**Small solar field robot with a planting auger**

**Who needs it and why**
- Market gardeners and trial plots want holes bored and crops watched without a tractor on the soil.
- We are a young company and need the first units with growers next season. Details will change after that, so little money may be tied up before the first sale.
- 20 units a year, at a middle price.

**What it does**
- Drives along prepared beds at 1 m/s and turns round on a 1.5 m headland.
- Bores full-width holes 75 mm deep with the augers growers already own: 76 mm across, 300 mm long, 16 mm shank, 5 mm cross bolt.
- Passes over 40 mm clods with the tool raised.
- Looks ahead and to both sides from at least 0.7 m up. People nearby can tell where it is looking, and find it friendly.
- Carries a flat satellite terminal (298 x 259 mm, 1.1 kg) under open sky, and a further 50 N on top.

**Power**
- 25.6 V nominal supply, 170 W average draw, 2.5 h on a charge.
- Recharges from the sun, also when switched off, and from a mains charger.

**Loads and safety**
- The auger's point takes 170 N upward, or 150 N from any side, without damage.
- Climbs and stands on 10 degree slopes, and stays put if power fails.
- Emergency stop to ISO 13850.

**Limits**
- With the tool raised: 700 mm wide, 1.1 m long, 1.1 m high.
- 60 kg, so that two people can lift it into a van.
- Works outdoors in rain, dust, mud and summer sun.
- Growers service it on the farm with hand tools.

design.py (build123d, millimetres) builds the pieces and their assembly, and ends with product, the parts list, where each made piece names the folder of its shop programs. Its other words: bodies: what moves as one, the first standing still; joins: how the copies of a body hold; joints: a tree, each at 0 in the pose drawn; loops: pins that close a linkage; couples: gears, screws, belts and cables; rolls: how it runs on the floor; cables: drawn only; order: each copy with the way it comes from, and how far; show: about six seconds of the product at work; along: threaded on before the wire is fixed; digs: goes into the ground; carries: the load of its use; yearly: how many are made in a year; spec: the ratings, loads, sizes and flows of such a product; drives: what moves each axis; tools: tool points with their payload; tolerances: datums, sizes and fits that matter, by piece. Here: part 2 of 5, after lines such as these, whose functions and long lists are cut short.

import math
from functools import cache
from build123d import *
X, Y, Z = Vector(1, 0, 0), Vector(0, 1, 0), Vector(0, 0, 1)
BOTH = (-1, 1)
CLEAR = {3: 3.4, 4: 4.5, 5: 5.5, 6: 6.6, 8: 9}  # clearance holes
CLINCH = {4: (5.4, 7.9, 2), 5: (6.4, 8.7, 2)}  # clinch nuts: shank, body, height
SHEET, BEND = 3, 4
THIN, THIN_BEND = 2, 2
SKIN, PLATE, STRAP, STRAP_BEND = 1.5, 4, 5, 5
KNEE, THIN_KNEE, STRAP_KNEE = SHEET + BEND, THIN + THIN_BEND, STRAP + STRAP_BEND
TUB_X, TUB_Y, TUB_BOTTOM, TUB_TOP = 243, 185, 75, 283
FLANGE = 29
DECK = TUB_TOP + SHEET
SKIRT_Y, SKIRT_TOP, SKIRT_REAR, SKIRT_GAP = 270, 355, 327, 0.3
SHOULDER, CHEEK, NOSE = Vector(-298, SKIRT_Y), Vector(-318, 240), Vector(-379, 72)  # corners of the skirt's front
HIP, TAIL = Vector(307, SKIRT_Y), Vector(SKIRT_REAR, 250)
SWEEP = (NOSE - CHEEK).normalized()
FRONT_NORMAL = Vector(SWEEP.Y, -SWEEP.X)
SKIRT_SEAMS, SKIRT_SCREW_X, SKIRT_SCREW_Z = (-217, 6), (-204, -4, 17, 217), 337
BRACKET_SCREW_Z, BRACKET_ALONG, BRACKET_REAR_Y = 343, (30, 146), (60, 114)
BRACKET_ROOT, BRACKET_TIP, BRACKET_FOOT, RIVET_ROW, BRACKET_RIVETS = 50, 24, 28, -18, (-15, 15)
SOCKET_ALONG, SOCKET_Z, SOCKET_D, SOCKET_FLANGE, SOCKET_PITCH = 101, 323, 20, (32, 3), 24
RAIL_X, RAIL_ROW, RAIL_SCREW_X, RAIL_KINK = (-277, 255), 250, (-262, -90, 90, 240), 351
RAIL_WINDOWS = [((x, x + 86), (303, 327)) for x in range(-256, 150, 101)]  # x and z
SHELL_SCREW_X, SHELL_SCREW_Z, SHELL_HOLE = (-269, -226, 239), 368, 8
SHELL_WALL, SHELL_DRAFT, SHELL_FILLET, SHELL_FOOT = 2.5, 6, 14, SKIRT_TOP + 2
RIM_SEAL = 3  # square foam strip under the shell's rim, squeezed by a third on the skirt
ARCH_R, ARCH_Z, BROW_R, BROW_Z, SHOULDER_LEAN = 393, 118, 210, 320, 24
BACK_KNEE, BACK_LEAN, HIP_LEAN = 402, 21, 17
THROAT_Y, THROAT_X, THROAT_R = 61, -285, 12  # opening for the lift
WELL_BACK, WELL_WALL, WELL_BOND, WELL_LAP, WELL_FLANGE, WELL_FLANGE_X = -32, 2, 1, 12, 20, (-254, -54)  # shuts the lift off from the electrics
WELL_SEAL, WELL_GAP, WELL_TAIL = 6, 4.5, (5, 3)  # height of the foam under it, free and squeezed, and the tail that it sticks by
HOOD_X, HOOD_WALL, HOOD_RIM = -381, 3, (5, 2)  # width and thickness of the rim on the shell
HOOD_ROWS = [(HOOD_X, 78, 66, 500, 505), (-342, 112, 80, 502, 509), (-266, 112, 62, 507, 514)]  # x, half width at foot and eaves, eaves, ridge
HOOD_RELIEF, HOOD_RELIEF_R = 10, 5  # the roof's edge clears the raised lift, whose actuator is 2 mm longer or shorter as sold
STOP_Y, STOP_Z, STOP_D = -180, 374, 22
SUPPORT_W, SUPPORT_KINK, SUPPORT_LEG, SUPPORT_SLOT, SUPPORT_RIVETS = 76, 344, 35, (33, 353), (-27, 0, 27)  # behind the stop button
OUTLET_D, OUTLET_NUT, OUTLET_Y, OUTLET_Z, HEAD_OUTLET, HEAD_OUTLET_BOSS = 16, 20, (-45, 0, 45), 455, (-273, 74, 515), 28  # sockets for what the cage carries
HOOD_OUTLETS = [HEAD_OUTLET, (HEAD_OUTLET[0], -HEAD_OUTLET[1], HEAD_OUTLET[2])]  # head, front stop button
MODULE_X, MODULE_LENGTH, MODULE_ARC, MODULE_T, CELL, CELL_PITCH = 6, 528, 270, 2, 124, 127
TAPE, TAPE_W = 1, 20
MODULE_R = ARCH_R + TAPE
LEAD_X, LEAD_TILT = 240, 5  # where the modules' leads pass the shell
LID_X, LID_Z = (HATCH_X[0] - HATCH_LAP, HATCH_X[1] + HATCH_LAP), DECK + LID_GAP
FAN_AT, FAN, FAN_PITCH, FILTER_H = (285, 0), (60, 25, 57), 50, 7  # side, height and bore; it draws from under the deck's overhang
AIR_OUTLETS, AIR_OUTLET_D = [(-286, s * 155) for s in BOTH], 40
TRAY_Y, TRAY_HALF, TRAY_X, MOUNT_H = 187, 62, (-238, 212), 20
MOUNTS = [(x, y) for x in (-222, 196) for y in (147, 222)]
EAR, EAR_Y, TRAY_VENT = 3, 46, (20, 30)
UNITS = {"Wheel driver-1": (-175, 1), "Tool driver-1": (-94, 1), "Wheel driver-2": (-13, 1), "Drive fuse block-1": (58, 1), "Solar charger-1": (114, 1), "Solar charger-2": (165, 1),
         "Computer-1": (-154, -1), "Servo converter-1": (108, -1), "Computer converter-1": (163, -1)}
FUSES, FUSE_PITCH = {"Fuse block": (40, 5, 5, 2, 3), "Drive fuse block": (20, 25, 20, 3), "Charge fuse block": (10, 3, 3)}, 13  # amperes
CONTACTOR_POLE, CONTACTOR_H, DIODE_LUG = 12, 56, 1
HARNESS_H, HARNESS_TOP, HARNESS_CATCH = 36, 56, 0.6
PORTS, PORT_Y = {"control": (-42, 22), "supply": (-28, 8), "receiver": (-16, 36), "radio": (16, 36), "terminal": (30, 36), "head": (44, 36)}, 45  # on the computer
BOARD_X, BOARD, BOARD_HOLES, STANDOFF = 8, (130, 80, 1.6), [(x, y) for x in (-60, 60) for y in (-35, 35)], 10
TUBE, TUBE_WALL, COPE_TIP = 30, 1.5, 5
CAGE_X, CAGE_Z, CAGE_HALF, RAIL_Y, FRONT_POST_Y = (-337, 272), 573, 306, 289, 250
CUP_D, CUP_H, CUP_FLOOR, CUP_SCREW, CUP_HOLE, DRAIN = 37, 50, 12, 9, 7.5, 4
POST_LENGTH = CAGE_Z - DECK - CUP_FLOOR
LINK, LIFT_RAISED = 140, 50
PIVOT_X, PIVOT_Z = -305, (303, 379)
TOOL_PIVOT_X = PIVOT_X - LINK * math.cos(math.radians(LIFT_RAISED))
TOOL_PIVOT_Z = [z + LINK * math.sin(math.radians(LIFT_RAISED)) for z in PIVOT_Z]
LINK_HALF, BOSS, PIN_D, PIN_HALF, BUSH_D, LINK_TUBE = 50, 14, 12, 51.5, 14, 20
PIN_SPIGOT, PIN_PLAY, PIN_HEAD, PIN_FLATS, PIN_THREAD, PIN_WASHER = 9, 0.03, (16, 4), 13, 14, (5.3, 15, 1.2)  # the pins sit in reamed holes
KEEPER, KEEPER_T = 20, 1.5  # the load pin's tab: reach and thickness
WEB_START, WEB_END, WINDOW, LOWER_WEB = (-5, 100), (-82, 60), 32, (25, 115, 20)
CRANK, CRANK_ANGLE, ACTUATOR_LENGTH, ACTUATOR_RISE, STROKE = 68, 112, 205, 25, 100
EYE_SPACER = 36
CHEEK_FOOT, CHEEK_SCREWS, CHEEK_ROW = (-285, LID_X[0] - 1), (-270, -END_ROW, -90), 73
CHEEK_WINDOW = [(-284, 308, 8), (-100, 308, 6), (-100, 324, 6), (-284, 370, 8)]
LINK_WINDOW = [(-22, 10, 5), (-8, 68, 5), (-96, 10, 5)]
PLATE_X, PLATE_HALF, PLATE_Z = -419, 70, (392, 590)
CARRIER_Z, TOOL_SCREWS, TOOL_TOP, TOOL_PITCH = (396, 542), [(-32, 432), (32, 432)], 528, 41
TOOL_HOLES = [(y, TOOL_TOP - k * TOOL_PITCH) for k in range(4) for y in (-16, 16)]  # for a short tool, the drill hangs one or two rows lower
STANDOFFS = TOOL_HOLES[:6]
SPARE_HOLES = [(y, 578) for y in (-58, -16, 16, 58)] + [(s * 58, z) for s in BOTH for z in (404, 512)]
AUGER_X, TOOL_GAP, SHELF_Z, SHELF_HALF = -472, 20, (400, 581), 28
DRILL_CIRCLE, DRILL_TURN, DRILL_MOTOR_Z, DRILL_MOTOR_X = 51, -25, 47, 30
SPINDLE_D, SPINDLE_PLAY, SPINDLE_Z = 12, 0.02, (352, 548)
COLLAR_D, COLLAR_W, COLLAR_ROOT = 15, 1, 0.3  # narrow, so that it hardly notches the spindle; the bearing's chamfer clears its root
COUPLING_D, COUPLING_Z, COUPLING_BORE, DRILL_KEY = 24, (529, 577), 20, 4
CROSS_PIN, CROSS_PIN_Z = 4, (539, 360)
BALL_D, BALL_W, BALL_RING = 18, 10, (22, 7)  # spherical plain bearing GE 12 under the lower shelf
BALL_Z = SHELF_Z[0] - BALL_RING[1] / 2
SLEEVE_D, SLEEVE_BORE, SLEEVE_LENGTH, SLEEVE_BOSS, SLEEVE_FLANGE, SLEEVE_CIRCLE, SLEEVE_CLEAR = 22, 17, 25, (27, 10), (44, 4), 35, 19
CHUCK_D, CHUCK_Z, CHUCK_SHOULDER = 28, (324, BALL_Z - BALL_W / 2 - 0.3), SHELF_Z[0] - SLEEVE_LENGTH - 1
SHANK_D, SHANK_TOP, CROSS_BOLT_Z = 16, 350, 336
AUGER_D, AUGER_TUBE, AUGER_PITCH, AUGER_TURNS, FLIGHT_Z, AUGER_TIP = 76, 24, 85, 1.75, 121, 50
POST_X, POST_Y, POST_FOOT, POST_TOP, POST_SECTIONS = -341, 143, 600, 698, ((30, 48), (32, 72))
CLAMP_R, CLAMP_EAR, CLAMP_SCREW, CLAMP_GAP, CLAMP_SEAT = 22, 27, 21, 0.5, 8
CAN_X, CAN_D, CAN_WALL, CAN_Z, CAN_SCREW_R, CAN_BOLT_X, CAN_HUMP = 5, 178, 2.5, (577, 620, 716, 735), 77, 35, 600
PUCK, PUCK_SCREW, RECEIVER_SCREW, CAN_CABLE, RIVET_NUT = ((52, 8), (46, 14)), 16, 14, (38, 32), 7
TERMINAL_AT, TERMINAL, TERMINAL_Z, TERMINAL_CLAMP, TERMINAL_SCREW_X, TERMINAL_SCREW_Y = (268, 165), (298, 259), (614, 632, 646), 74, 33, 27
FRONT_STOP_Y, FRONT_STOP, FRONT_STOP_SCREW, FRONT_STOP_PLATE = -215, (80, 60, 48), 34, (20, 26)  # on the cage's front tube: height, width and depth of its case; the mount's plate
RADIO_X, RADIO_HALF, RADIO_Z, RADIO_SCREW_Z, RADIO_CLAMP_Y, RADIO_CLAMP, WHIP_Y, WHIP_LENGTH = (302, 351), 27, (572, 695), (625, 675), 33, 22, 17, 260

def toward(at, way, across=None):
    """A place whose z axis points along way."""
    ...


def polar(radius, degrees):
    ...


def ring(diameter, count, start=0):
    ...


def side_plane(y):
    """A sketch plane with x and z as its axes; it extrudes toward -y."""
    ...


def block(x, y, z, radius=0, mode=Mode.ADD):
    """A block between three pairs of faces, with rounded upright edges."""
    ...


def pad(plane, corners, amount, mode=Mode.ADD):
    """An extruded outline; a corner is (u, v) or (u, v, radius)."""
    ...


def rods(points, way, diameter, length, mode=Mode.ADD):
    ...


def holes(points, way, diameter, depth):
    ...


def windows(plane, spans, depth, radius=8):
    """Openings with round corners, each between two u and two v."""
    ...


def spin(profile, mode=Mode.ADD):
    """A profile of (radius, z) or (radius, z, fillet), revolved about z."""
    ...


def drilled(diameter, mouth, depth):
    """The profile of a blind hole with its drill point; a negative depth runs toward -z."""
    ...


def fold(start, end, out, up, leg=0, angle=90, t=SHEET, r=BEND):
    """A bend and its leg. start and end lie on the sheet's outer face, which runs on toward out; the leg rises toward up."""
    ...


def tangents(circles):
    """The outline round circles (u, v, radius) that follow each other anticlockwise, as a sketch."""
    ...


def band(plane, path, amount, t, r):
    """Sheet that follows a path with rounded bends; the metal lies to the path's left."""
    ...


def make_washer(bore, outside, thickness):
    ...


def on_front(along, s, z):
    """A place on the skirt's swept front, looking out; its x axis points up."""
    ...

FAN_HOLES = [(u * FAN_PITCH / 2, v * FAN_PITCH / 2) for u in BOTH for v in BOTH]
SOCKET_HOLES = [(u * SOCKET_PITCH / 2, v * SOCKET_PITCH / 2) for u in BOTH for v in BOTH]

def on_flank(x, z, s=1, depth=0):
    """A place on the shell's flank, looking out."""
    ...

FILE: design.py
def rim_rail(s):
    """Carries skirt and shell; its top leans in with the shell's draft, and guides the shell as it is lowered."""
    y, (x0, x1), low = SKIRT_Y - SKIN, RAIL_X, DECK + THIN_KNEE
    block(RAIL_X, (s * y, s * (y - THIN)), (low, RAIL_KINK))
    fold((x0, s * y, low), (x1, s * y, low), -Z, -s * Y, FLANGE - THIN_KNEE, t=THIN, r=THIN_BEND)
    fold((x0, s * y, RAIL_KINK), (x1, s * y, RAIL_KINK), Z, -s * Y, 28, SHELL_DRAFT, THIN, THIN_BEND)
    windows(side_plane(s * y + (s < 0) * THIN), RAIL_WINDOWS, THIN)
    holes([(x, s * RAIL_ROW, DECK) for x in RAIL_SCREW_X], Z, CLEAR[5], THIN)
    holes([(x, s * y, SKIRT_SCREW_Z) for x in SKIRT_SCREW_X], -s * Y, CLINCH[4][0], THIN)
    places = [on_flank(x, SHELL_SCREW_Z, s, SHELL_WALL) for x in SHELL_SCREW_X]
    holes([place.position for place in places], -places[0].z_axis.direction, CLINCH[4][0], THIN)


@cache
def make_right_rim_rail():
    with BuildPart() as rail:
        rim_rail(1)
    return rail.part


@cache
def make_left_rim_rail():
    return mirror(make_right_rim_rail(), Plane.XZ)


@cache
def make_skirt_bracket():
    root, tip, top = BRACKET_ROOT / 2, BRACKET_TIP / 2, SKIRT_TOP - 3 - DECK
    with BuildPart() as bracket:
        pad(Plane.YZ, [(-root, KNEE), (root, KNEE), (root, KNEE + 10), (tip, top, 4), (-tip, top, 4), (-root, KNEE + 10)], -SHEET)
        fold((0, -root, KNEE), (0, root, KNEE), -Z, -X, BRACKET_FOOT)
        holes([(0, 0, BRACKET_SCREW_Z - DECK)], -X, CLINCH[4][0], SHEET)
        holes([(RIVET_ROW, y, 0) for y in BRACKET_RIVETS], Z, 4.1, SHEET)
    return bracket.part


@cache
def make_stop_support():
    """A fork behind the shell that takes a blow on the stop button; the contact block lifts out of it with the shell."""
    y, kink, (slot, bottom) = SUPPORT_W / 2, SUPPORT_KINK - DECK, SUPPORT_SLOT
    with BuildPart() as support:
        block((-SHEET, 0), (-y, y), (KNEE, kink))
        fold((0, -y, KNEE), (0, y, KNEE), -Z, -X, BRACKET_FOOT)
        fold((0, -y, kink), (0, y, kink), Z, -X, SUPPORT_LEG, SHELL_DRAFT)
        windows(Plane((0, 0, bottom - DECK), x_dir=Y, z_dir=(polar(1, SHELL_DRAFT)[0], 0, polar(1, SHELL_DRAFT)[1])), [((-slot / 2, slot / 2), (0, 2 * SUPPORT_LEG))], -KNEE, 4)
        holes([(RIVET_ROW, v, 0) for v in SUPPORT_RIVETS], Z, 4.1, SHEET)
    return support.part


@cache
def make_right_front_skirt():
    with BuildPart() as skirt:
        band(Plane.XY.offset(DECK), [(SKIRT_SEAMS[0] - SKIRT_GAP, SKIRT_Y), SHOULDER, CHEEK, NOSE], SKIRT_TOP - DECK, SKIN, THIN_BEND)
        holes([on_front(along, 1, BRACKET_SCREW_Z).position for along in BRACKET_ALONG], -FRONT_NORMAL, CLEAR[4] + 0.5, SKIN)
        holes([on_front(SOCKET_ALONG, 1, SOCKET_Z).position], -FRONT_NORMAL, SOCKET_D + 0.4, SKIN)
        holes([(on_front(SOCKET_ALONG, 1, SOCKET_Z) * Pos(*at)).position for at in SOCKET_HOLES], -FRONT_NORMAL, CLEAR[3], SKIN)
    return skirt.part


@cache
def make_left_front_skirt():
    return mirror(make_right_front_skirt(), Plane.XZ)


@cache
def make_middle_skirt():
    with BuildPart() as skirt:
        block((SKIRT_SEAMS[0] + SKIRT_GAP, SKIRT_SEAMS[1] - SKIRT_GAP), (-SKIN / 2, SKIN / 2), (DECK, SKIRT_TOP))
        holes([(x, SKIN / 2, SKIRT_SCREW_Z) for x in SKIRT_SCREW_X[:2]], -Y, CLEAR[4] + 0.5, SKIN)
    return skirt.part


@cache
def make_right_rear_skirt():
    with BuildPart() as skirt:
        band(Plane.XY.offset(DECK), [(SKIRT_REAR, SKIRT_GAP), TAIL, HIP, (SKIRT_SEAMS[1] + SKIRT_GAP, SKIRT_Y)], SKIRT_TOP - DECK, SKIN, THIN_BEND)
        holes([(x, SKIRT_Y, SKIRT_SCREW_Z) for x in SKIRT_SCREW_X[2:]], -Y, CLEAR[4] + 0.5, SKIN)
        holes([(SKIRT_REAR, y, BRACKET_SCREW_Z) for y in BRACKET_REAR_Y], -X, CLEAR[4] + 0.5, SKIN)
    return skirt.part


@cache
def make_left_rear_skirt():
    return mirror(make_right_rear_skirt(), Plane.XZ)


def leaning(a, b, degrees, s=1):
    """The plane that rises from the skirt's top edge a-b and leans inward; it looks out."""
    level = (b - a).normalized().cross(Z) * polar(1, degrees)[0]
    return Plane((a.X, s * a.Y, SKIRT_TOP), z_dir=(level.X, s * level.Y, polar(1, degrees)[1]))


TAIL_FACE = leaning(Vector(SKIRT_REAR, 0), TAIL, SHELL_DRAFT)
BACK_ROOT = Vector(SKIRT_REAR - (BACK_KNEE - SKIRT_TOP) * math.tan(math.radians(SHELL_DRAFT)), 0, BACK_KNEE)
BACK_FACE = Plane(BACK_ROOT, z_dir=(polar(1, BACK_LEAN)[0], 0, polar(1, BACK_LEAN)[1]))
BROW_AXIS = CHEEK - FRONT_NORMAL * math.sqrt(BROW_R ** 2 - (SKIRT_TOP - BROW_Z) ** 2) + Z * BROW_Z


def on_back(face, y, z):
    """A place on one of the shell's two rear faces, looking out."""
    return toward((face.origin.X - (z - face.origin.Z) * face.z_dir.Z / face.z_dir.X, y, z), face.z_dir)


OUTLETS = [on_back(BACK_FACE, y, OUTLET_Z) for y in OUTLET_Y] + [Pos(at) for at in HOOD_OUTLETS]  # receiver, radio, terminal, head, front stop button
STOP_AT = on_back(TAIL_FACE, STOP_Y, STOP_Z)
SHELL_SCREWS = [on_flank(x, SHELL_SCREW_Z, s) for s in BOTH for x in SHELL_SCREW_X]
LEADS = [toward((LEAD_X, s * polar(ARCH_R, LEAD_TILT)[1], ARCH_Z + polar(ARCH_R, LEAD_TILT)[0]), (0, s * polar(1, LEAD_TILT)[1], polar(1, LEAD_TILT)[0])) for s in BOTH]
SHELL_HOLES = [*[(place, SHELL_HOLE, 5) for place in SHELL_SCREWS], *[(place, OUTLET_D + 0.5, 5) for place in OUTLETS[:3]], *[(place, OUTLET_D + 1, 24) for place in OUTLETS[3:]],
               (STOP_AT, STOP_D + 0.5, 5), *[(place, 10, 5) for place in LEADS]]  # place, diameter, depth


@cache
def shell_core():
    """The shell's faces, each set in by the radius of the blends between them."""
    inset = SHELL_FILLET
    with BuildPart() as core:
        rods([(-450, 0, ARCH_Z)], X, 2 * (ARCH_R - inset), 900)
        split(bisect_by=Plane.XY.offset(SKIRT_TOP - 10))
        faces = [TAIL_FACE, BACK_FACE]
        for s in BOTH:
            faces += [Plane(on_flank(0, SHELL_SCREW_Z, s)), leaning(SHOULDER, CHEEK, SHOULDER_LEAN, s), leaning(TAIL, HIP, HIP_LEAN, s)]
            with BuildSketch(Plane((BROW_AXIS.X, s * BROW_AXIS.Y, BROW_Z), x_dir=Z, z_dir=(SWEEP.X, s * SWEEP.Y, 0))):
                with Locations((0, -s * 450)):
                    SlotCenterToCenter(900, 2 * (BROW_R - inset), rotation=90)
            extrude(amount=900, both=True, mode=Mode.INTERSECT)
        for face in faces:
            split(bisect_by=face.offset(-inset), keep=Keep.BOTTOM)
    return core.part


@cache
def shell_form(inset=0, foot=SHELL_FOOT):
    """The solid under the shell's skin, or under a surface that lies inset below it."""
    core = shell_core()
    with BuildPart() as form:
        add(core)
        offset(amount=SHELL_FILLET - inset, kind=Kind.ARC)
        split(bisect_by=Plane.XY.offset(foot))
    return form.part


@cache
def make_shell():
    skin, room = shell_form(), shell_form(SHELL_WALL, SKIRT_TOP - 1)
    with BuildPart() as shell:
        add(skin)
        add(room, mode=Mode.SUBTRACT)
        block((-450, THROAT_X), (-THROAT_Y, THROAT_Y), (SKIRT_TOP, 520), THROAT_R, Mode.SUBTRACT)
        for place, d, depth in SHELL_HOLES:  # the screw holes leave the plastic room to grow in the sun
            holes([(place * Pos(0, 0, 1)).position], -place.z_axis.direction, d, depth + 1)
    return shell.part


@cache
def make_shell_seal():
    half = [corner + Y * 0.5 for corner in (NOSE, CHEEK, SHOULDER, HIP, TAIL)]  # flush with the shell's flanks
    with BuildPart() as strip:
        band(Plane.XY.offset(SHELL_FOOT), [(p.X, -p.Y) for p in half] + [(p.X, p.Y) for p in half[::-1]], -RIM_SEAL, RIM_SEAL, THIN_BEND)
    return strip.part


LAP_FACE = NOSE - FRONT_NORMAL * (SKIN + 1.5)  # the well's front laps behind the skirts' ends
WELL_FOOT = [(-450, DECK), (CHEEK_FOOT[0] - 5, DECK), (CHEEK_FOOT[0], DECK + SHEET), (CHEEK_FOOT[1] - 2, DECK + SHEET), (LID_X[0], LID_Z + THIN), (0, LID_Z + THIN)]  # what its seal lies on


def well_plan(width, z, mode=Mode.ADD):
    """A block whose walls lie this far outside the well's room."""
    block((-450, WELL_BACK + width), (-THROAT_Y - width, THROAT_Y + width), z, THROAT_R + width, mode)


def well_foot(low, high, mode=Mode.ADD):
    """A layer that follows the deck, the cheeks' feet and the hatch lid."""
    pad(side_plane(2 * THROAT_Y), [(x, z + low) for x, z in WELL_FOOT] + [(x, z + high) for x, z in WELL_FOOT[::-1]], 4 * THROAT_Y, mode)


def behind_lap(depth):
    for s in BOTH:
        at = LAP_FACE - FRONT_NORMAL * depth
        split(bisect_by=Plane((at.X, s * at.Y, 0), z_dir=(FRONT_NORMAL.X, s * FRONT_NORMAL.Y, 0)), keep=Keep.BOTTOM)


def under_brow(z):
    """A point of the well's side, a bond's width inside the shell's brow."""
    reach = math.sqrt((BROW_R - SHELL_WALL - WELL_BOND) ** 2 - (z - BROW_Z) ** 2) / FRONT_NORMAL.X
    return BROW_AXIS.X + SWEEP.X * (THROAT_Y + WELL_WALL - BROW_AXIS.Y) / SWEEP.Y + reach, z


@cache
def make_lift_well():
    """Bonded into the shell by two flanges and a bead round its edge: soil and rain that enter the throat leave by the deck's notch, and don't reach the electrics."""
    side, corner, arch, knee = THROAT_Y + WELL_WALL, WELL_BACK - THROAT_R, ARCH_R - SHELL_WALL, 2 * WELL_WALL
    top, foot = ARCH_Z + math.sqrt((arch - WELL_BOND) ** 2 - side ** 2), [(x, z + WELL_GAP) for x, z in WELL_FOOT[1:-1]]
    slope = math.asin((side + WELL_FLANGE / 2) / arch)
    flange_turn, lap_turn = 90 + math.degrees(slope), SWEEP.get_angle(X)
    flange_z = ARCH_Z + (math.sqrt(arch ** 2 - (WELL_FLANGE / 2) ** 2) - THROAT_Y * math.sin(slope)) / math.cos(slope) - knee * math.tan(math.radians(flange_turn / 2))
    lap_x = LAP_FACE.X + SWEEP.X * (THROAT_Y - LAP_FACE.Y) / SWEEP.Y + knee * math.tan(math.radians(lap_turn / 2))
    ahead, behind = WELL_FLANGE_X[0] - WELL_WALL, WELL_FLANGE_X[1] + WELL_WALL
    with BuildPart() as well:
        for s in BOTH:
            with BuildSketch(side_plane(s * THROAT_Y)):
                with BuildLine():
                    Polyline(under_brow(SHELL_FOOT), (lap_x, SHELL_FOOT), (lap_x, foot[0][1]), *foot, (corner, foot[-1][1]), (corner, top),
                             (behind, top), (behind, flange_z), (ahead, flange_z), (ahead, top), under_brow(top))
                    ThreePointArc(under_brow(top), under_brow((top + SHELL_FOOT) / 2), under_brow(SHELL_FOOT))
                make_face()
            extrude(amount=WELL_WALL, dir=s * Y)
            fold((corner, s * side, foot[-1][1]), (corner, s * side, top), X, -s * Y, t=WELL_WALL, r=THROAT_R)
            fold(*[(x, s * THROAT_Y, flange_z) for x in WELL_FLANGE_X], Z, s * Y, WELL_FLANGE - knee, flange_turn, WELL_WALL, WELL_WALL)
            fold((lap_x, s * THROAT_Y, foot[0][1]), (lap_x, s * THROAT_Y, SKIRT_TOP - 2), -X, s * Y, WELL_LAP, lap_turn, WELL_WALL, WELL_WALL)
        with BuildSketch(Plane.YZ.offset(WELL_BACK)):
            with Locations((0, foot[-1][1])):
                Rectangle(2 * (THROAT_Y - THROAT_R), arch, align=(Align.CENTER, Align.MIN))
            with Locations((0, ARCH_Z)):
                Circle(arch - WELL_BOND, mode=Mode.INTERSECT)
        extrude(amount=WELL_WALL)
    return well.part


@cache
def make_well_seal():
    """Its bulb lies under the well's edge, and its tail sticks to the outside."""
    with BuildPart() as strip:
        well_foot(WELL_GAP, WELL_GAP + WELL_TAIL[0])
        well_plan(WELL_WALL + WELL_TAIL[1], (TUB_BOTTOM, SHELL_FOOT), Mode.INTERSECT)
        well_plan(WELL_WALL, (TUB_BOTTOM, SHELL_FOOT), Mode.SUBTRACT)
        well_foot(WELL_GAP - WELL_SEAL, WELL_GAP)
        well_plan(WELL_SEAL, (TUB_BOTTOM, SHELL_FOOT), Mode.INTERSECT)
        well_plan(0, (TUB_BOTTOM, SHELL_FOOT), Mode.SUBTRACT)
        behind_lap(3 * WELL_WALL)
    return strip.part


def hood_form(inset, foot):
    with BuildPart() as form:
        for k, (x, low, high, eaves, ridge) in enumerate(HOOD_ROWS):
            with BuildSketch(Plane.YZ.offset(x + (inset if k == 0 else 0))):
                half = [(low - inset, foot), (high - inset, eaves - inset), (high / 2, ridge - inset - 1)]
                Polygon(*half, (0, ridge - inset), *[(-y, z) for y, z in half[::-1]], align=None)
        loft(ruled=True)
    return form.part


@cache
def make_nose_hood():
    outer, inner, skin, saddle = hood_form(0, SHELL_FOOT), hood_form(HOOD_WALL, SHELL_FOOT + 6), shell_form(0, SKIRT_TOP - 1), shell_form(-HOOD_WALL, SKIRT_TOP - 1)
    room, rim = inner - saddle, hood_form(-HOOD_RIM[0], SHELL_FOOT) & shell_form(-HOOD_RIM[1], SKIRT_TOP - 1)
    with BuildPart() as hood:
        add([outer, rim])
        add(room, mode=Mode.SUBTRACT)
        rods(HOOD_OUTLETS, -Z, HEAD_OUTLET_BOSS, 26)  # for the sockets of head and front stop button, whose nuts lie captive under them
        holes(HOOD_OUTLETS, -Z, OUTLET_D + 0.5, 26)
        with BuildSketch(Plane.XY.offset(HEAD_OUTLET[2] - HOOD_WALL)):
            with Locations(*[at[:2] for at in HOOD_OUTLETS]):
                RegularPolygon(OUTLET_NUT / 2 + 0.3, 6, major_radius=False, rotation=30)
        extrude(amount=-26, mode=Mode.SUBTRACT)
        add(skin, mode=Mode.SUBTRACT)
        pad(Plane.YZ.offset(THROAT_X), [(-NOSE.Y, SKIRT_TOP), (NOSE.Y, SKIRT_TOP), (THROAT_Y + 1, 497), (0, 501), (-THROAT_Y - 1, 497)], -120, Mode.SUBTRACT)
        block((-450, HOOD_X + HOOD_RELIEF), (-THROAT_Y, THROAT_Y), (SKIRT_TOP, 520), HOOD_RELIEF_R, Mode.SUBTRACT)
    return hood.part


def arch_plate(inner, outer, arc, length):
    """A plate bent to the shell's arch, about the arch's axis."""
    half = math.degrees(arc / 2 / ARCH_R)
    with BuildSketch(Plane.YZ) as section:
        with BuildLine():
            for radius in (inner, outer):
                CenterArc((0, 0), radius, 90 - half, 2 * half)
            for s in BOTH:
                Line(polar(inner, 90 + s * half), polar(outer, 90 + s * half))
        make_face()
    extrude(section.sketch, length / 2, both=True)


@cache
def make_module_tape():
    x, y = MODULE_LENGTH / 2 - 2, MODULE_ARC / 2 - 2
    with BuildPart() as tape:
        arch_plate(ARCH_R, MODULE_R, 2 * y, 2 * x)
        block((TAPE_W - x, x - TAPE_W), (TAPE_W + 2 - y, y - TAPE_W - 2), (0, 2 * ARCH_R), mode=Mode.SUBTRACT)
    return tape.part


@cache
def make_solar_module():
    with BuildPart() as laminate:
        arch_plate(MODULE_R, MODULE_R + MODULE_T, MODULE_ARC, MODULE_LENGTH)
    return laminate.part


@cache
def make_solar_cell():
    with BuildPart() as cell:
        arch_plate(MODULE_R + MODULE_T, MODULE_R + MODULE_T + 0.4, CELL + 4, CELL + 4)
        with BuildSketch(Plane.XY.offset(ARCH_R - 10)) as outline:
            Rectangle(CELL, CELL)
            chamfer(outline.vertices(), 7)
        extrude(amount=20, mode=Mode.INTERSECT)
    return cell.part


# ---------------------------------------------------------------- electrics on the trays

def tray(s):
    half = TRAY_HALF - SKIN - THIN_BEND
    block(TRAY_X, (-half, half), (0, SKIN))
    for k in BOTH:
        fold((TRAY_X[0], k * half, SKIN), (TRAY_X[1], k * half, SKIN), k * Y, -Z, 10.5, t=SKIN, r=THIN_BEND)
    holes([(x, s * (y - TRAY_Y), 0) for x, y in MOUNTS], Z, CLEAR[5], SKIN)
    windows(Plane.XY, [((x - TRAY_VENT[0], x + TRAY_VENT[0]), (-TRAY_VENT[1], TRAY_VENT[1])) for x, side in UNITS.values() if side == s], SKIN)  # air for the units
    holes([(x, k * EAR_Y, 0) for x, side in UNITS.values() if side == s for k in BOTH], Z, CLINCH[4][0], SKIN)


@cache
def make_power_tray():
    with BuildPart() as plate:
        tray(1)
    return plate.part


@cache
def make_logic_tray():
    with BuildPart() as plate:
        tray(-1)
        holes([(BOARD_X + x, y, 0) for x, y in BOARD_HOLES], Z, 4.2, SKIN)
    return plate.part


@cache
def make_tray_mount():
    with BuildPart() as mount:
        spin([(0, 0), (10, 0), (10, 2), (9, MOUNT_H / 2, 30), (10, MOUNT_H - 2), (10, MOUNT_H), (0, MOUNT_H)])
        holes([(0, 0, 0)], Z, 5, 8)
        holes([(0, 0, MOUNT_H)], -Z, 5, 9)
    return mount.part


def eared_case(width, height, radius=3):
    """A unit's case on a foot with two mounting ears."""
    block((-width / 2, width / 2), (-EAR_Y + 8, EAR_Y - 8), (0, height), radius)
    block((-12, 12), (-EAR_Y - 7, EAR_Y + 7), (0, EAR), 4)
    holes([(0, s * EAR_Y, 0) for s in BOTH], Z, CLEAR[4], EAR)


def fins(width, span, top, depth):
    with BuildSketch(Plane.XY.offset(top)) as grooves:
        with Locations((0, sum(span) / 2)):
            with GridLocations(7, 1, int(width / 7) - 1, 1):
                Rectangle(4, span[1] - span[0])
    extrude(grooves.sketch, -depth, mode=Mode.SUBTRACT)


@cache
def make_motor_driver():
    with BuildPart() as driver:
        eared_case(76, 24)
        fins(76, (-14, 22), 24, 10)
        block((-33, 33), (-36, -22), (24, 34))  # terminals: motor 1, supply, motor 2
        holes([(x, -29, 34) for x in (-28, -19, -5, 5, 19, 28)], -Z, 5, 2)
        block((-14, 14), (26, 34), (24, 34))  # signal plug
    return driver.part


@cache
def make_contactor():
    with BuildPart() as contactor:
        eared_case(44, 14)
        rods([(0, 0, 0)], Z, 42, CONTACTOR_H - 10)
        rods([(s * CONTACTOR_POLE, 0, CONTACTOR_H) for s in BOTH], -Z, 12, 10)
        holes([(s * CONTACTOR_POLE, 0, CONTACTOR_H) for s in BOTH], -Z, 5, 9)
        block((-8, 8), (-36, -26), (14, 24))  # coil plug
    return contactor.part


@cache
def make_return_diode():
    """Bolted across the contactor's poles, so that braking current reaches the battery when the contact is open."""
    with BuildPart() as diode:
        block((-CONTACTOR_POLE - 6, CONTACTOR_POLE + 6), (-6, 6), (0, DIODE_LUG), 4)
        block((-5.5, 5.5), (-9, 9), (0, 12), 2)
        holes([(s * CONTACTOR_POLE, 0, 0) for s in BOTH], Z, CLEAR[5], DIODE_LUG)
    return diode.part


@cache
def make_fuse_block(ways):
    half = (FUSE_PITCH * ways + 7) / 2
    with BuildPart() as fuses:
        eared_case(2 * half, 22)
        block((1 - half, half - 1), (-20, 20), (22, 36), 3)  # cover over the fuses
        for s in BOTH:
            block((3 - half, half - 3), (s * 22, s * 34), (22, 28))  # fused outputs and negative bus
    return fuses.part


@cache
def make_solar_charger():
    with BuildPart() as charger:
        eared_case(48, 26)
        fins(48, (-14, 34), 26, 6)
        block((-20, 20), (-36, -24), (26, 32))
    return charger.part


@cache
def make_fan():
    side, height, bore = FAN
    with BuildPart() as fan:
        block((-side / 2, side / 2), (-side / 2, side / 2), (0, height), 4)
        holes([(0, 0, 0)], Z, bore, height)
        rods([(0, 0, 3)], Z, 26, height - 3)
        block((-bore / 2 - 1, bore / 2 + 1), (-2, 2), (height - 3, height))
        block((-2, 2), (-bore / 2 - 1, bore / 2 + 1), (height - 3, height))
        holes([(*at, 0) for at in FAN_HOLES], Z, CLEAR[4], height)
    return fan.part  # the blades aren't drawn


def louvres(diameter, z):
    """Slits across a round opening; the mat or mesh behind them isn't drawn"""
    with BuildSketch(Plane.XY.offset(min(z))) as slits:
        with GridLocations(6, 1, int(diameter / 6), 1):
            Rectangle(4, diameter)
        Circle(diameter / 2, mode=Mode.INTERSECT)
    extrude(slits.sketch, abs(z[1] - z[0]), mode=Mode.SUBTRACT)


@cache
def make_fan_filter():
    side, _, bore = FAN
    with BuildPart() as guard:
        block((-side / 2 - 2, side / 2 + 2), (-side / 2 - 2, side / 2 + 2), (0, FILTER_H), 5)
        holes([(0, 0, 0)], Z, bore, FILTER_H - 2)
        louvres(bore, (0, FILTER_H))
        holes([(*at, 0) for at in FAN_HOLES], Z, CLEAR[4], FILTER_H)
    return guard.part


@cache
def make_air_outlet():
    """Its groove grips the deck from z = 0 up."""
    r = AIR_OUTLET_D / 2
    with BuildPart() as vent:
        spin([(r + 0.6, -2), (r + 0.6, 0), (r, 0), (r, SHEET), (r + 3, SHEET), (r + 3, SHEET + 3, 1), (0, SHEET + 3), (0, SHEET + 1), (r - 2, SHEET + 1), (r - 2, -2)])
        louvres(AIR_OUTLET_D - 4, (0, SHEET + 3))
    return vent.part


@cache
def make_converter():
    with BuildPart() as converter:
        eared_case(52, 24)
        fins(52, (-20, 20), 24, 8)
    return converter.part


@cache
def make_computer():
    with BuildPart() as computer:
        eared_case(120, 52, 6)
        fins(120, (-38, 14), 52, 10)
        for x, z in PORTS.values():  # sockets with their plugs
            block((x - 5.5, x + 5.5), (-PORT_Y, 8 - EAR_Y), (z - 3.5, z + 3.5), 1)
    return computer.part


@cache
def make_harness_socket():
    with BuildPart() as socket:
        eared_case(40, HARNESS_H)
        for s in BOTH:
            pad(Plane.YZ.offset(-6), [(s * 37, HARNESS_H - 10), (s * 39, HARNESS_H - 10), (s * 39, HARNESS_H - 9), (s * 37, HARNESS_H - 3)], 12)
    return socket.part


@cache
def make_harness_plug():
    """All leads of the shell end in it; a latch at each end hooks under a catch of the socket."""
    hook = HARNESS_H - 10.1
    with BuildPart() as plug:
        block((-18, 18), (-36, 36), (HARNESS_H, HARNESS_TOP), 4)
        for s in BOTH:
            pad(Plane.YZ.offset(-6), [(s * y, z) for y, z in ((35, HARNESS_TOP - 8), (39.2, HARNESS_TOP - 8), (39.2, hook), (39 - HARNESS_CATCH, hook), (39.2, hook - 3),
                                                              (40.8, hook - 3), (40.8, HARNESS_TOP - 4), (35, HARNESS_TOP - 4))], 12)
    return plug.part


@cache
def make_control_board():
    with BuildPart() as board:
        block((-BOARD[0] / 2, BOARD[0] / 2), (-BOARD[1] / 2, BOARD[1] / 2), (0, BOARD[2]))
        holes([(*at, 0) for at in BOARD_HOLES], Z, 3.2, BOARD[2])
    return board.part


@cache
def make_isolator():
    """A battery switch for a 22 mm hole; the panel's inner face is z = 0."""
    with BuildPart() as switch:
        spin([(0, -42), (22, -42), (24, -40), (24, 0), (STOP_D / 2, 0), (STOP_D / 2, 12), (8, 12), (8, 18), (0, 18)])
        block((-9.5, 9.5), (-4, 4), (18, 30), 3)
        rods([(s * 12, 0, -42) for s in BOTH], -Z, 10, 10)
    return switch.part


@cache
def make_vent():
    with BuildPart() as vent:
        spin([(0, -10), (6, -10), (6, 0), (8.5, 0), (8.5, 6, 2), (0, 7)])
    return vent.part


@cache
def make_stop_button():
    with BuildPart() as button:
        spin([(0, -12), (STOP_D / 2, -12), (STOP_D / 2, 0), (15, 0), (15, 5), (12, 6), (12, 12), (18, 14), (18, 27, 3), (0, 29)])
    return button.part


@cache
def make_stop_contacts():
    with BuildPart() as contacts:
        block((-15, 15), (-15, 15), (-40, 0), 4)
        holes([(0, 0, 0)], -Z, STOP_D, 12)
    return contacts.part


@cache
def make_panel_socket():
    side, thickness = SOCKET_FLANGE
    with BuildPart() as socket:
        rods([(0, 0, -16)], Z, SOCKET_D, 33)
        block((-side / 2, side / 2), (-side / 2, side / 2), (0, thickness), 3)
        holes([(*at, 0) for at in SOCKET_HOLES], Z, CLEAR[3], thickness)
    return socket.part


@cache
def make_signal_socket():
    r = OUTLET_D / 2
    with BuildPart() as socket:
        spin([(0, -12), (r, -12), (r, 0), (11, 0), (11, 3), (r, 3), (r, 13), (0, 13)])
    return socket.part


@cache
def make_signal_plug():
    r = OUTLET_D / 2
    with BuildPart() as plug:
        spin([(r, 0), (10, 0), (10, 14), (8, 15), (8, 26), (6.5, 30), (0, 30), (0, 10), (r, 10)])
    return plug.part


@cache
def make_shell_sleeve():
    """A flanged sleeve: the screw clamps it, not the plastic."""
    with BuildPart() as sleeve:
        spin([(2.15, 1), (6, 1), (6, 0), (3, 0), (3, -SHELL_WALL), (2.15, -SHELL_WALL)])
    return sleeve.part


@cache
def make_plug_ring():
    with BuildPart() as collar:
        spin([(10, 0), (13, 0), (14, 1), (14, 16), (13, 18), (0, 18), (0, 12), (10, 12)])
    return collar.part


@cache
def make_plug_shell():
    with BuildPart() as shell:
        spin([(0, 18), (11, 18), (11, 26), (9, 27), (10.5, 28), (10.5, 34), (8, 38), (0, 38)])
    return shell.part


@cache
def make_dust_cap():
    with BuildPart() as cap:
        spin([(10, 0), (13, 0), (13, 14, 1.5), (4, 14), (4, 20), (5.5, 21), (5.5, 24), (0, 24), (0, 12), (10, 12)])
    return cap.part


# ---------------------------------------------------------------- cage (each tube lies along x)

RAIL_LENGTH = CAGE_X[1] - CAGE_X[0]
CAN_BOLTS = [CAN_X + s * CAN_BOLT_X for s in BOTH]
CUP_OUTSIDE = [(CUP_D / 2 - 0.5, 0), (CUP_D / 2, 0.5), (CUP_D / 2, CUP_H - 1), (CUP_D / 2 - 1, CUP_H)]
CUP_INSIDE = [(DRAIN / 2, 0), (DRAIN / 2, CUP_FLOOR), (TUBE / 2 + 0.1, CUP_FLOOR), (TUBE / 2 + 0.1, CUP_H - 0.5), (TUBE / 2 + 0.6, CUP_H)]


def tube(start, end, copes=()):
    """A length of tube, notched to sit on tubes that cross it along z."""
    rods([(start, 0, 0)], X, TUBE, end - start)
    holes([(start, 0, 0)], X, TUBE - 2 * TUBE_WALL, end - start)
    for x in copes:
        holes([(x, 0, -TUBE)], Z, TUBE, 2 * TUBE)


@cache
def make_cross_tube():
    with BuildPart() as cross:
        tube(-CAGE_HALF, CAGE_HALF)
    return cross.part


@cache
def make_tube_plug():
    r = TUBE / 2 - TUBE_WALL
    with BuildPart() as plug:
        spin([(0, 2), (TUBE / 2, 2, 1.5), (TUBE / 2, 0), (r + 0.03, 0), (r + 0.03, -12), (r - 1, -14), (r - 2.5, -14), (r - 2.5, 0), (0, 0)])
    return plug.part


@cache
def make_side_rail():
    with BuildPart() as rail:
        tube(COPE_TIP, RAIL_LENGTH - COPE_TIP, (0, RAIL_LENGTH))
        holes([(RAIL_LENGTH / 2, 0, 0)], Y, DRAIN, TUBE)  # vent for welding and drain
    return rail.part


@cache
def make_centre_rail():
    with BuildPart() as rail:
        tube(COPE_TIP, RAIL_LENGTH - COPE_TIP, (0, RAIL_LENGTH))
        holes([(x - CAGE_X[0], 0, 0) for x in CAN_BOLTS], -Y, RIVET_NUT, TUBE)
        holes([(RAIL_LENGTH / 2, 0, 0)], Y, DRAIN, TUBE)  # vent for welding and drain
    return rail.part


@cache
def make_front_post():
    with BuildPart() as post:
        tube(0, POST_LENGTH - COPE_TIP, (POST_LENGTH,))
    return post.part


@cache
def make_rear_post():
    with BuildPart() as post:
        tube(0, POST_LENGTH - COPE_TIP, (POST_LENGTH,))
        holes([(POST_LENGTH, 0, 0)], Y, TUBE, TUBE)  # second notch, for the side rail
    return post.part


@cache
def make_post_cup():
    with BuildPart() as cup:
        spin(CUP_OUTSIDE + CUP_INSIDE[::-1])
        holes([(s * CUP_SCREW, 0, 0) for s in BOTH], Z, 6, CUP_FLOOR)
    return cup.part


# ---------------------------------------------------------------- lift (a link's origin is its rear pivot, and it reaches toward -x)

CRANK_PIN = (-polar(CRANK, CRANK_ANGLE)[0], polar(CRANK, CRANK_ANGLE)[1])
ROD_EYE = Vector(PIVOT_X - polar(CRANK, CRANK_ANGLE + LIFT_RAISED)[0], 0, PIVOT_Z[1] + polar(CRANK, CRANK_ANGLE + LIFT_RAISED)[1])
ROD_WAY = Vector(-polar(1, ACTUATOR_RISE)[0], 0, polar(1, ACTUATOR_RISE)[1])
CASE_EYE = ROD_EYE - ROD_WAY * ACTUATOR_LENGTH
CRANK_HALF = LINK_HALF - SHEET
LINK_TUBE_HALF = CRANK_HALF - 0.1
PIN_SEATS = {1: PIN_D, -1: PIN_SPIGOT}  # a pin's head lies on the right, and its spigot in the left wall


def pin_seats(places, half, s):
    holes([(x, s * half, z) for x, z in places], s * Y, PIN_SEATS[s], SHEET)


def pin_outside(half):
    """A pin between two walls; its screw draws the shoulder at z = 0 against the left one."""
    body, spigot, head, neck, end = (PIN_D - PIN_PLAY) / 2, (PIN_SPIGOT - PIN_PLAY) / 2, PIN_HEAD[0] / 2, 2 * half + SHEET + 0.5, 0.4 - SHEET
    return [(spigot - 0.3, end), (spigot, end + 0.3), (spigot, 0), (body - 0.3, 0), (body, 0.3), (body, neck), (head, neck), (head, neck + PIN_HEAD[1] - 0.5), (head - 0.5, neck + PIN_HEAD[1])]


def headed_pin(half):
    outside = pin_outside(half)
    end, top = outside[0][1], outside[-1][1]
    spin([(0, end), *outside, (0, top)])
    spin(drilled(5, end, PIN_THREAD), Mode.SUBTRACT)
    for s in BOTH:  # flats for the spanner
        block((-PIN_HEAD[0], PIN_HEAD[0]), (s * PIN_FLATS / 2, s * PIN_HEAD[0]), (top - PIN_HEAD[1], top), mode=Mode.SUBTRACT)

@cache
def make_upper_link():
    start, end = Vector(WEB_START[0], 0, WEB_START[1]), Vector(WEB_END[0], 0, WEB_END[1])
    along, half = (end - start).normalized(), LINK_HALF - KNEE
    down = along.cross(Y)
    web = Plane((start + end) / 2, x_dir=along, z_dir=down)
    root = [((at + down * KNEE).X, (at + down * KNEE).Z, 0) for at in (start, end)]
    cheek = tangents([*root, (-LINK, 0, BOSS), (0, 0, BOSS), (*CRANK_PIN, BOSS)])
    with BuildPart() as link:
        with BuildSketch(web):
            Rectangle((end - start).length, 2 * half)
            RectangleRounded(WINDOW, WINDOW, 2, mode=Mode.SUBTRACT)
        extrude(amount=SHEET)
        for s in BOTH:
            fold(start + Y * s * half, end + Y * s * half, s * Y, down)
            extrude(side_plane(s * LINK_HALF) * cheek, SHEET, dir=-s * Y)
        pad(side_plane(LINK_HALF), LINK_WINDOW, 2 * LINK_HALF, Mode.SUBTRACT)
        holes([(x, LINK_HALF, 0) for x in (0, -LINK)], -Y, BUSH_D, 2 * LINK_HALF)
        for s in BOTH:
            pin_seats([CRANK_PIN], CRANK_HALF, s)
    return link.part


@cache
def make_lower_link():
    (near, far, drop), half = LOWER_WEB, LINK_HALF - KNEE
    cheek = tangents([(-near, KNEE - drop, 0), (0, 0, BOSS), (-LINK / 2, 7, BOSS), (-LINK, 0, BOSS), (-far, KNEE - drop, 0)])
    with BuildPart() as link:
        block((-far, -near), (-half, half), (-drop, SHEET - drop))
        for s in BOTH:
            fold((-far, s * half, -drop), (-near, s * half, -drop), s * Y, Z)
            extrude(side_plane(s * LINK_HALF) * cheek, SHEET, dir=-s * Y)
        holes([(x, LINK_HALF, 0) for x in (0, -LINK)], -Y, BUSH_D, 2 * LINK_HALF)
    return link.part


@cache
def make_link_tube():
    """Welded between a link's cheeks at each pivot, so that the link can't twist."""
    return make_washer(BUSH_D, LINK_TUBE, 2 * LINK_TUBE_HALF)


@cache
def make_link_bush():
    with BuildPart() as bush:
        spin([(PIN_D / 2 + 0.03, 1), (10, 1), (10, 0), (BUSH_D / 2 + 0.03, 0), (BUSH_D / 2 + 0.03, -8.5), (BUSH_D / 2 - 0.3, -9), (PIN_D / 2 + 0.03, -9)])
    return bush.part


@cache
def make_pivot_pin():
    with BuildPart() as pin:
        headed_pin(PIN_HALF)
    return pin.part


@cache
def make_crank_pin():
    with BuildPart() as pin:
        headed_pin(CRANK_HALF)
    return pin.part


@cache
def make_load_pin():
    """Carries the actuator's rear eye and measures its force; z = 0 lies on the left cheek, and the tab points along x."""
    r, length = (PIN_D - PIN_PLAY) / 2, 2 * (PIN_HALF + SHEET) + 1
    with BuildPart() as pin:
        spin([(0, -length), (r - 0.5, -length), (r, 0.5 - length), (r, 0), (10, 0), (10, 5), (0, 5)])
        extrude(tangents([(0, 0, 10), (KEEPER, 0, 5)]), KEEPER_T, dir=Z)
        holes([(KEEPER, 0, 0)], Z, CLEAR[4], KEEPER_T)
    return pin.part


EYE_SPACER_SIZE = (16, PIN_D + 0.4, EYE_SPACER)


@cache
def make_eye_spacer():
    outside, bore, length = EYE_SPACER_SIZE
    return make_washer(bore, outside, length)


def lift_cheek(s):
    y, low = s * PIN_HALF, DECK + KNEE
    outline = [(PIVOT_X - BOSS, low, 8), (CASE_EYE.X + BOSS, low, 8), (CASE_EYE.X + BOSS, CASE_EYE.Z + BOSS, 10), (PIVOT_X + 14, PIVOT_Z[1] + BOSS, 20), (PIVOT_X - BOSS, PIVOT_Z[1] + BOSS, 12)]
    pad(side_plane(y + (s > 0) * SHEET), outline, SHEET)
    fold((CHEEK_FOOT[0], y, low), (CHEEK_FOOT[1], y, low), -Z, s * Y, FLANGE - KNEE)
    pin_seats([(PIVOT_X, z) for z in PIVOT_Z], PIN_HALF, s)
    holes([CASE_EYE + Y * y], s * Y, PIN_D, SHEET)
    pad(side_plane(y + (s > 0) * SHEET), CHEEK_WINDOW, SHEET, Mode.SUBTRACT)
    holes([(x, s * CHEEK_ROW, DECK) for x in CHEEK_SCREWS], Z, CLEAR[5], SHEET)


@cache
def make_right_lift_cheek():
    with BuildPart() as cheek:
        lift_cheek(1)
    return cheek.part


@cache
def make_left_lift_cheek():
    with BuildPart() as cheek:
        lift_cheek(-1)
        holes([CASE_EYE - X * KEEPER - Y * PIN_HALF], -Y, CLINCH[4][0], SHEET)
    return cheek.part


@cache
def make_actuator_case():
    """The rear eye is the origin; the rod leaves along z, and the motor lies beside the tube on the x side."""
    with BuildPart() as case:
        rods([(0, -15, 0)], Y, 24, 30)
        block((-12, 12), (-15, 15), (0, 16))
        extrude(Plane.XY.offset(16) * tangents([(0, 0, 19), (38, 0, 20)]), 36, dir=Z)
        rods([(0, 0, 52)], Z, 32, ACTUATOR_LENGTH - 74)
        rods([(38, 0, 52)], Z, 38, 72)
        holes([(0, 0, 40)], Z, 22.1, ACTUATOR_LENGTH)
        holes([(0, -15, 0)], Y, PIN_D + 0.1, 30)
    return case.part


@cache
def make_actuator_rod():
    with BuildPart() as rod:
        rods([(0, 0, 40.5)], Z, 22, ACTUATOR_LENGTH - 54.5)
        rods([(0, -10.75, ACTUATOR_LENGTH)], Y, 22, 21.5)
        block((-7, 7), (-8, 8), (ACTUATOR_LENGTH - 15, ACTUATOR_LENGTH))
        holes([(0, -15, ACTUATOR_LENGTH)], Y, PIN_D + 0.1, 30)
    return rod.part


@cache
def make_carrier():
    x, half, (low, high) = PLATE_X + PLATE, PIN_HALF + SHEET - KNEE, CARRIER_Z
    back = TOOL_PIVOT_X + 12
    with BuildPart() as carrier:
        block((x, x + SHEET), (-half, half), CARRIER_Z)
        for s in BOTH:
            fold((x, s * half, low), (x, s * half, high), s * Y, X)
            pad(Plane((0, s * PIN_HALF + (s > 0) * SHEET, 0), x_dir=X, z_dir=-Y), [(x + KNEE, low), (back, low, 8), (back, high, 8), (x + KNEE, high)], SHEET)
            pin_seats([(TOOL_PIVOT_X, z) for z in TOOL_PIVOT_Z], PIN_HALF, s)
        holes([(x, y, z) for y, z in TOOL_HOLES], X, CLEAR[6], SHEET)
        holes([(x, y, z) for y, z in TOOL_SCREWS], X, CLINCH[5][0], SHEET)
    return carrier.part


@cache
def make_tool_plate():
    with BuildPart() as plate:
        pad(Plane.YZ.offset(PLATE_X), [(s * PLATE_HALF, z, 3) for s, z in zip((-1, 1, 1, -1), (PLATE_Z[0], *PLATE_Z, PLATE_Z[1]))], PLATE)
        holes([(PLATE_X, y, z) for y, z in TOOL_HOLES + SPARE_HOLES], X, CLEAR[6], PLATE)
        holes([(PLATE_X, y, z) for y, z in TOOL_SCREWS], X, CLEAR[5], PLATE)
    return plate.part


# ---------------------------------------------------------------- drill (about the spindle's axis)

BRACKET_BACK = PLATE_X - TOOL_GAP - AUGER_X
DRILL_SCREWS = ring(DRILL_CIRCLE, 3, 180)
SLEEVE_SCREWS = ring(SLEEVE_CIRCLE, 3, 180)
SLEEVE_OUTSIDE = [(SLEEVE_D / 2 - 1, -SLEEVE_LENGTH), (SLEEVE_D / 2, 1 - SLEEVE_LENGTH), (SLEEVE_D / 2, -SLEEVE_BOSS[1] - 2), (SLEEVE_BOSS[0] / 2, -SLEEVE_BOSS[1]),
                  (SLEEVE_BOSS[0] / 2, -SLEEVE_FLANGE[1]), (SLEEVE_FLANGE[0] / 2, -SLEEVE_FLANGE[1]), (SLEEVE_FLANGE[0] / 2, -0.5), (SLEEVE_FLANGE[0] / 2 - 0.5, 0)]
SLEEVE_INSIDE = [(SLEEVE_BORE / 2 + 0.4, -SLEEVE_LENGTH), (SLEEVE_BORE / 2, 0.4 - SLEEVE_LENGTH), (SLEEVE_BORE / 2, -SLEEVE_BOSS[1] - 1), (SLEEVE_CLEAR / 2, -SLEEVE_BOSS[1]),
                 (SLEEVE_CLEAR / 2, -BALL_RING[1]), (BALL_RING[0] / 2, -BALL_RING[1]), (BALL_RING[0] / 2, -0.4), (BALL_RING[0] / 2 + 0.4, 0)]
SPINDLE_SEAT, COLLAR_Z = SPINDLE_D - SPINDLE_PLAY, (BALL_Z + BALL_W / 2, BALL_Z + BALL_W / 2 + COLLAR_W)
SPINDLE_OUTSIDE = [(SPINDLE_SEAT / 2 - 0.5, SPINDLE_Z[0]), (SPINDLE_SEAT / 2, SPINDLE_Z[0] + 0.5), (SPINDLE_SEAT / 2, COLLAR_Z[0]), (COLLAR_D / 2, COLLAR_Z[0]),
                   (COLLAR_D / 2, COLLAR_Z[1]), (SPINDLE_SEAT / 2, COLLAR_Z[1]), (SPINDLE_SEAT / 2, SPINDLE_Z[1] - 0.5), (SPINDLE_SEAT / 2 - 0.5, SPINDLE_Z[1])]
CHUCK_OUTSIDE = [(AUGER_TUBE / 2 - 0.5, CHUCK_Z[0]), (AUGER_TUBE / 2, CHUCK_Z[0] + 0.5), (AUGER_TUBE / 2, 348), (CHUCK_D / 2, 352), (CHUCK_D / 2, CHUCK_SHOULDER - 3),
                 (SLEEVE_D / 2, CHUCK_SHOULDER), (COLLAR_D / 2, CHUCK_SHOULDER), (COLLAR_D / 2, CHUCK_Z[1])]  # its nose bears on the bearing's inner ring
CHUCK_INSIDE = [(SHANK_D / 2 + 0.6, CHUCK_Z[0]), (SHANK_D / 2 + 0.1, CHUCK_Z[0] + 0.5), (SHANK_D / 2 + 0.1, SHANK_TOP), (SPINDLE_D / 2, SHANK_TOP),
                (SPINDLE_D / 2, CHUCK_Z[1] - 0.3), (SPINDLE_D / 2 + 0.3, CHUCK_Z[1])]


@cache
def make_drill_bracket():
    x, (low, high), y = BRACKET_BACK, SHELF_Z, SHELF_HALF
    root = x - STRAP_KNEE
    with BuildPart() as bracket:
        block((x - STRAP, x), (-y, y), (low + STRAP_KNEE, high - STRAP_KNEE))
        fold((x, -y, low + STRAP_KNEE), (x, y, low + STRAP_KNEE), -Z, -X, t=STRAP, r=STRAP_BEND)
        fold((x, -y, high - STRAP_KNEE), (x, y, high - STRAP_KNEE), Z, -X, t=STRAP, r=STRAP_BEND)
        pad(Plane.XY.offset(low), [(root, -y), (root, y), (-25, y, 5), (-25, -y, 5)], STRAP)
        pad(Plane.XY.offset(high), [(root, -y), (root, y), (16, 33, 5), (-35, 33, 5), (-35, -33, 5), (16, -33, 5)], -STRAP)
        holes([(0, 0, low)], Z, SLEEVE_CLEAR, STRAP)
        holes([(*at, low) for at in SLEEVE_SCREWS], Z, 4, STRAP)
        holes([(0, 0, high)], -Z, COUPLING_D + 2, STRAP)
        holes([(*at, high) for at in DRILL_SCREWS], -Z, CLEAR[6], STRAP)
        holes([(x, v, z) for v, z in STANDOFFS], -X, CLEAR[6], STRAP)
    return bracket.part


@cache
def make_drill_gear_case():
    """The worm gear's case on its three bosses; z = 0 is the shelf, and the motor points along -y."""
    with BuildPart() as case:
        spin([(SPINDLE_D / 2 + 0.05, 2), (15, 2), (17, 24), (36, 26), (41, 38), (42, 56), (0, 56), (0, 30), (9.1, 30), (9.1, 25), (SPINDLE_D / 2 + 0.05, 25)])
        rods([(*polar(DRILL_CIRCLE / 2, 180 - DRILL_TURN + 120 * k), 0) for k in range(3)], Z, 13, 30)
        rods([(*at, 46) for at in ring(86, 5, 40)], Z, 9, 10)
        rods([(DRILL_MOTOR_X, 30, DRILL_MOTOR_Z - 2)], -Y, 22, 80)
        rods([(DRILL_MOTOR_X, -49, DRILL_MOTOR_Z)], -Y, 68, 7)
        holes([(*polar(DRILL_CIRCLE / 2, 180 - DRILL_TURN + 120 * k), 0) for k in range(3)], Z, 6, 14)
    return case.part


@cache
def make_drill_gear_cover():
    with BuildPart() as cover:
        spin([(0, 56), (42, 56), (42, 58), (36, 62, 4), (0, 63)])
        rods([(*at, 56) for at in ring(86, 5, 40)], Z, 7, 4)
    return cover.part


@cache
def make_drill_motor_can():
    with BuildPart() as can:
        rods([(DRILL_MOTOR_X, -56, DRILL_MOTOR_Z)], -Y, 68, 84)
    return can.part


@cache
def make_drill_motor_cap():
    with BuildPart() as cap:
        rods([(DRILL_MOTOR_X, -140, DRILL_MOTOR_Z)], -Y, 72, 14)
        fillet(cap.edges().sort_by(Axis.Y)[0], 3)
        rods([(DRILL_MOTOR_X, -154, DRILL_MOTOR_Z)], -Y, 24, 4)
        rods([(DRILL_MOTOR_X, -154, DRILL_MOTOR_Z)], -Y, 12, 8)
        rods([(DRILL_MOTOR_X + u, -154, DRILL_MOTOR_Z + v) for u, v in ring(56, 2, 115)], -Y, 8, 3)
    return cap.part


@cache
def make_drill_motor_shaft():
    end = COUPLING_Z[1] - COUPLING_BORE + 2
    with BuildPart() as shaft:
        rods([(0, 0, end)], Z, SPINDLE_SEAT, SHELF_Z[1] + 29.9 - end)
        rods([(0, 0, SHELF_Z[1] + 25)], Z, 18, 4.9)  # the worm wheel's seat, which keeps the shaft in its case
        block((4, 7.5), (-DRILL_KEY / 2, DRILL_KEY / 2), (end + 2, COUPLING_Z[1]))
    return shaft.part


@cache
def make_coupling():
    """A universal joint in its boot, pinned to the spindle; it slides on the motor's key, so no thrust reaches the gear."""
    (low, high), r = COUPLING_Z, COUPLING_D / 2
    with BuildPart() as coupling:
        spin([(0, low), (r - 0.5, low), (r, low + 0.5), (r, high - 0.5), (r - 0.5, high), (0, high)])
        holes([(0, 0, low)], Z, SPINDLE_D, COUPLING_BORE)
        holes([(0, 0, high)], -Z, SPINDLE_D, COUPLING_BORE)
        block((0, 7.8), (-DRILL_KEY / 2, DRILL_KEY / 2), (high - COUPLING_BORE, high), mode=Mode.SUBTRACT)
        holes([(0, -r, CROSS_PIN_Z[0])], Y, CROSS_PIN, COUPLING_D)
    return coupling.part


@cache
def make_spindle():
    with BuildPart() as spindle:
        spin([(0, SPINDLE_Z[0]), *SPINDLE_OUTSIDE, (0, SPINDLE_Z[1])])
        seats = spindle.edges().filter_by(GeomType.CIRCLE).group_by(SortBy.RADIUS)[1]
        fillet(seats.sort_by(Axis.Z)[1:3], COLLAR_ROOT)
        holes([(0, -SPINDLE_D / 2, z) for z in CROSS_PIN_Z], Y, CROSS_PIN, SPINDLE_D)
    return spindle.part


@cache
def make_spindle_bush():
    """Holds the spherical bearing against the lower shelf; with the joint above, the shelves needn't be square or in line."""
    with BuildPart() as bush:
        spin(SLEEVE_OUTSIDE + SLEEVE_INSIDE[::-1])
        holes([(*at, 0) for at in SLEEVE_SCREWS], -Z, CLEAR[4], SLEEVE_FLANGE[1])
    return bush.part


@cache
def make_spindle_bearing_ring():
    outside, width = BALL_RING
    with BuildPart() as outer:
        rods([(0, 0, -width / 2)], Z, outside, width)
        Sphere(BALL_D / 2 + 0.03, mode=Mode.SUBTRACT)
    return outer.part


@cache
def make_spindle_bearing_ball():
    with BuildPart() as inner:
        Sphere(BALL_D / 2)
        Box(2 * BALL_D, 2 * BALL_D, BALL_W, mode=Mode.INTERSECT)
        holes([(0, 0, -BALL_W)], Z, SPINDLE_D, 2 * BALL_W)
        chamfer(inner.edges().filter_by(GeomType.CIRCLE).group_by(SortBy.RADIUS)[0], COLLAR_ROOT)
    return inner.part


@cache
def make_chuck():
    with BuildPart() as chuck:
        spin(CHUCK_OUTSIDE + CHUCK_INSIDE[::-1])
        holes([(0, -CHUCK_D / 2, CROSS_PIN_Z[1])], Y, CROSS_PIN, CHUCK_D)
        holes([(0, -CHUCK_D / 2, CROSS_BOLT_Z)], Y, 5.2, CHUCK_D)
    return chuck.part


@cache
def make_auger():
    """A stock 3-inch planting auger: 16 mm shank, stem, right-hand flight and pilot point."""
    r, top = AUGER_TUBE / 2, CHUCK_Z[0] - 0.5
    with BuildPart() as auger:
        spin([(0, AUGER_TIP), (1.5, AUGER_TIP + 2), (2.5, 84), (r, 104), (r, top), (SHANK_D / 2, top), (SHANK_D / 2, SHANK_TOP - 1), (SHANK_D / 2 - 1, SHANK_TOP), (0, SHANK_TOP)])
        holes([(0, -r, CROSS_BOLT_Z)], Y, 5.2, 2 * r)
        with BuildLine() as path:
            Helix(AUGER_PITCH, AUGER_PITCH * AUGER_TURNS, r, center=(0, 0, FLIGHT_Z))
        with BuildSketch(Plane.XZ):
            Polygon((r - 2, FLIGHT_Z - 1.8), (AUGER_D / 2, FLIGHT_Z - 1), (AUGER_D / 2, FLIGHT_Z + 0.6), (r - 2, FLIGHT_Z + 1.8), align=None)
        sweep(path=path.wire(), is_frenet=True)
    return auger.part


# ---------------------------------------------------------------- clamps on the cage (the tube's axis is y; the cap lies toward -z)

def clamp_screws(width):
    return [(s * CLAMP_SCREW, y) for s in BOTH for y in ((-width / 2 + 9, width / 2 - 9) if width > TUBE else (0,))]


def clamp_half(width, way, ears):
    """One half of a split clamp, with ears of that height; the gap between the halves lets the screws squeeze the tube."""
    with BuildPart() as half:
        rods([(0, -width / 2, 0)], Y, 2 * CLAMP_R, width)
        block((-CLAMP_EAR, CLAMP_EAR), (-width / 2, width / 2), (0, way * ears), 3)
        block((-40, 40), (-width, width), (way * CLAMP_GAP, -way * 40), mode=Mode.SUBTRACT)
        holes([(0, -width / 2, 0)], Y, TUBE, width)
        screws = clamp_screws(width)
        if way < 0:
            holes([(*at, 0) for at in screws], -Z, CLEAR[4], ears)
            holes([(*at, -ears) for at in screws], -Z, 9.6, CLAMP_R)
        else:
            holes([(*at, CLAMP_GAP) for at in screws], Z, 5, 10)
    return half.part


@cache
def make_post_cap():
    return clamp_half(POST_SECTIONS[0][1], -1, CLAMP_SEAT)


@cache
def make_terminal_cap():
    return clamp_half(TERMINAL_CLAMP, -1, CLAMP_SEAT)


@cache
def make_radio_cap():
    return clamp_half(RADIO_CLAMP, -1, CLAMP_SEAT)


@cache
def make_stop_mount():
    """Holds the front stop button level with the tube's axis, so that a blow on it doesn't turn the clamp."""
    clamp = clamp_half(RADIO_CLAMP, 1, 12)
    low, top = FRONT_STOP_PLATE
    with BuildPart() as mount:
        add(clamp)
        block((-FRONT_STOP[0] / 2, FRONT_STOP[0] / 2), (-15, 15), FRONT_STOP_PLATE, 4)
        holes([(s * FRONT_STOP_SCREW, 0, top) for s in BOTH], -Z, CLEAR[4], top - low)
    return mount.part
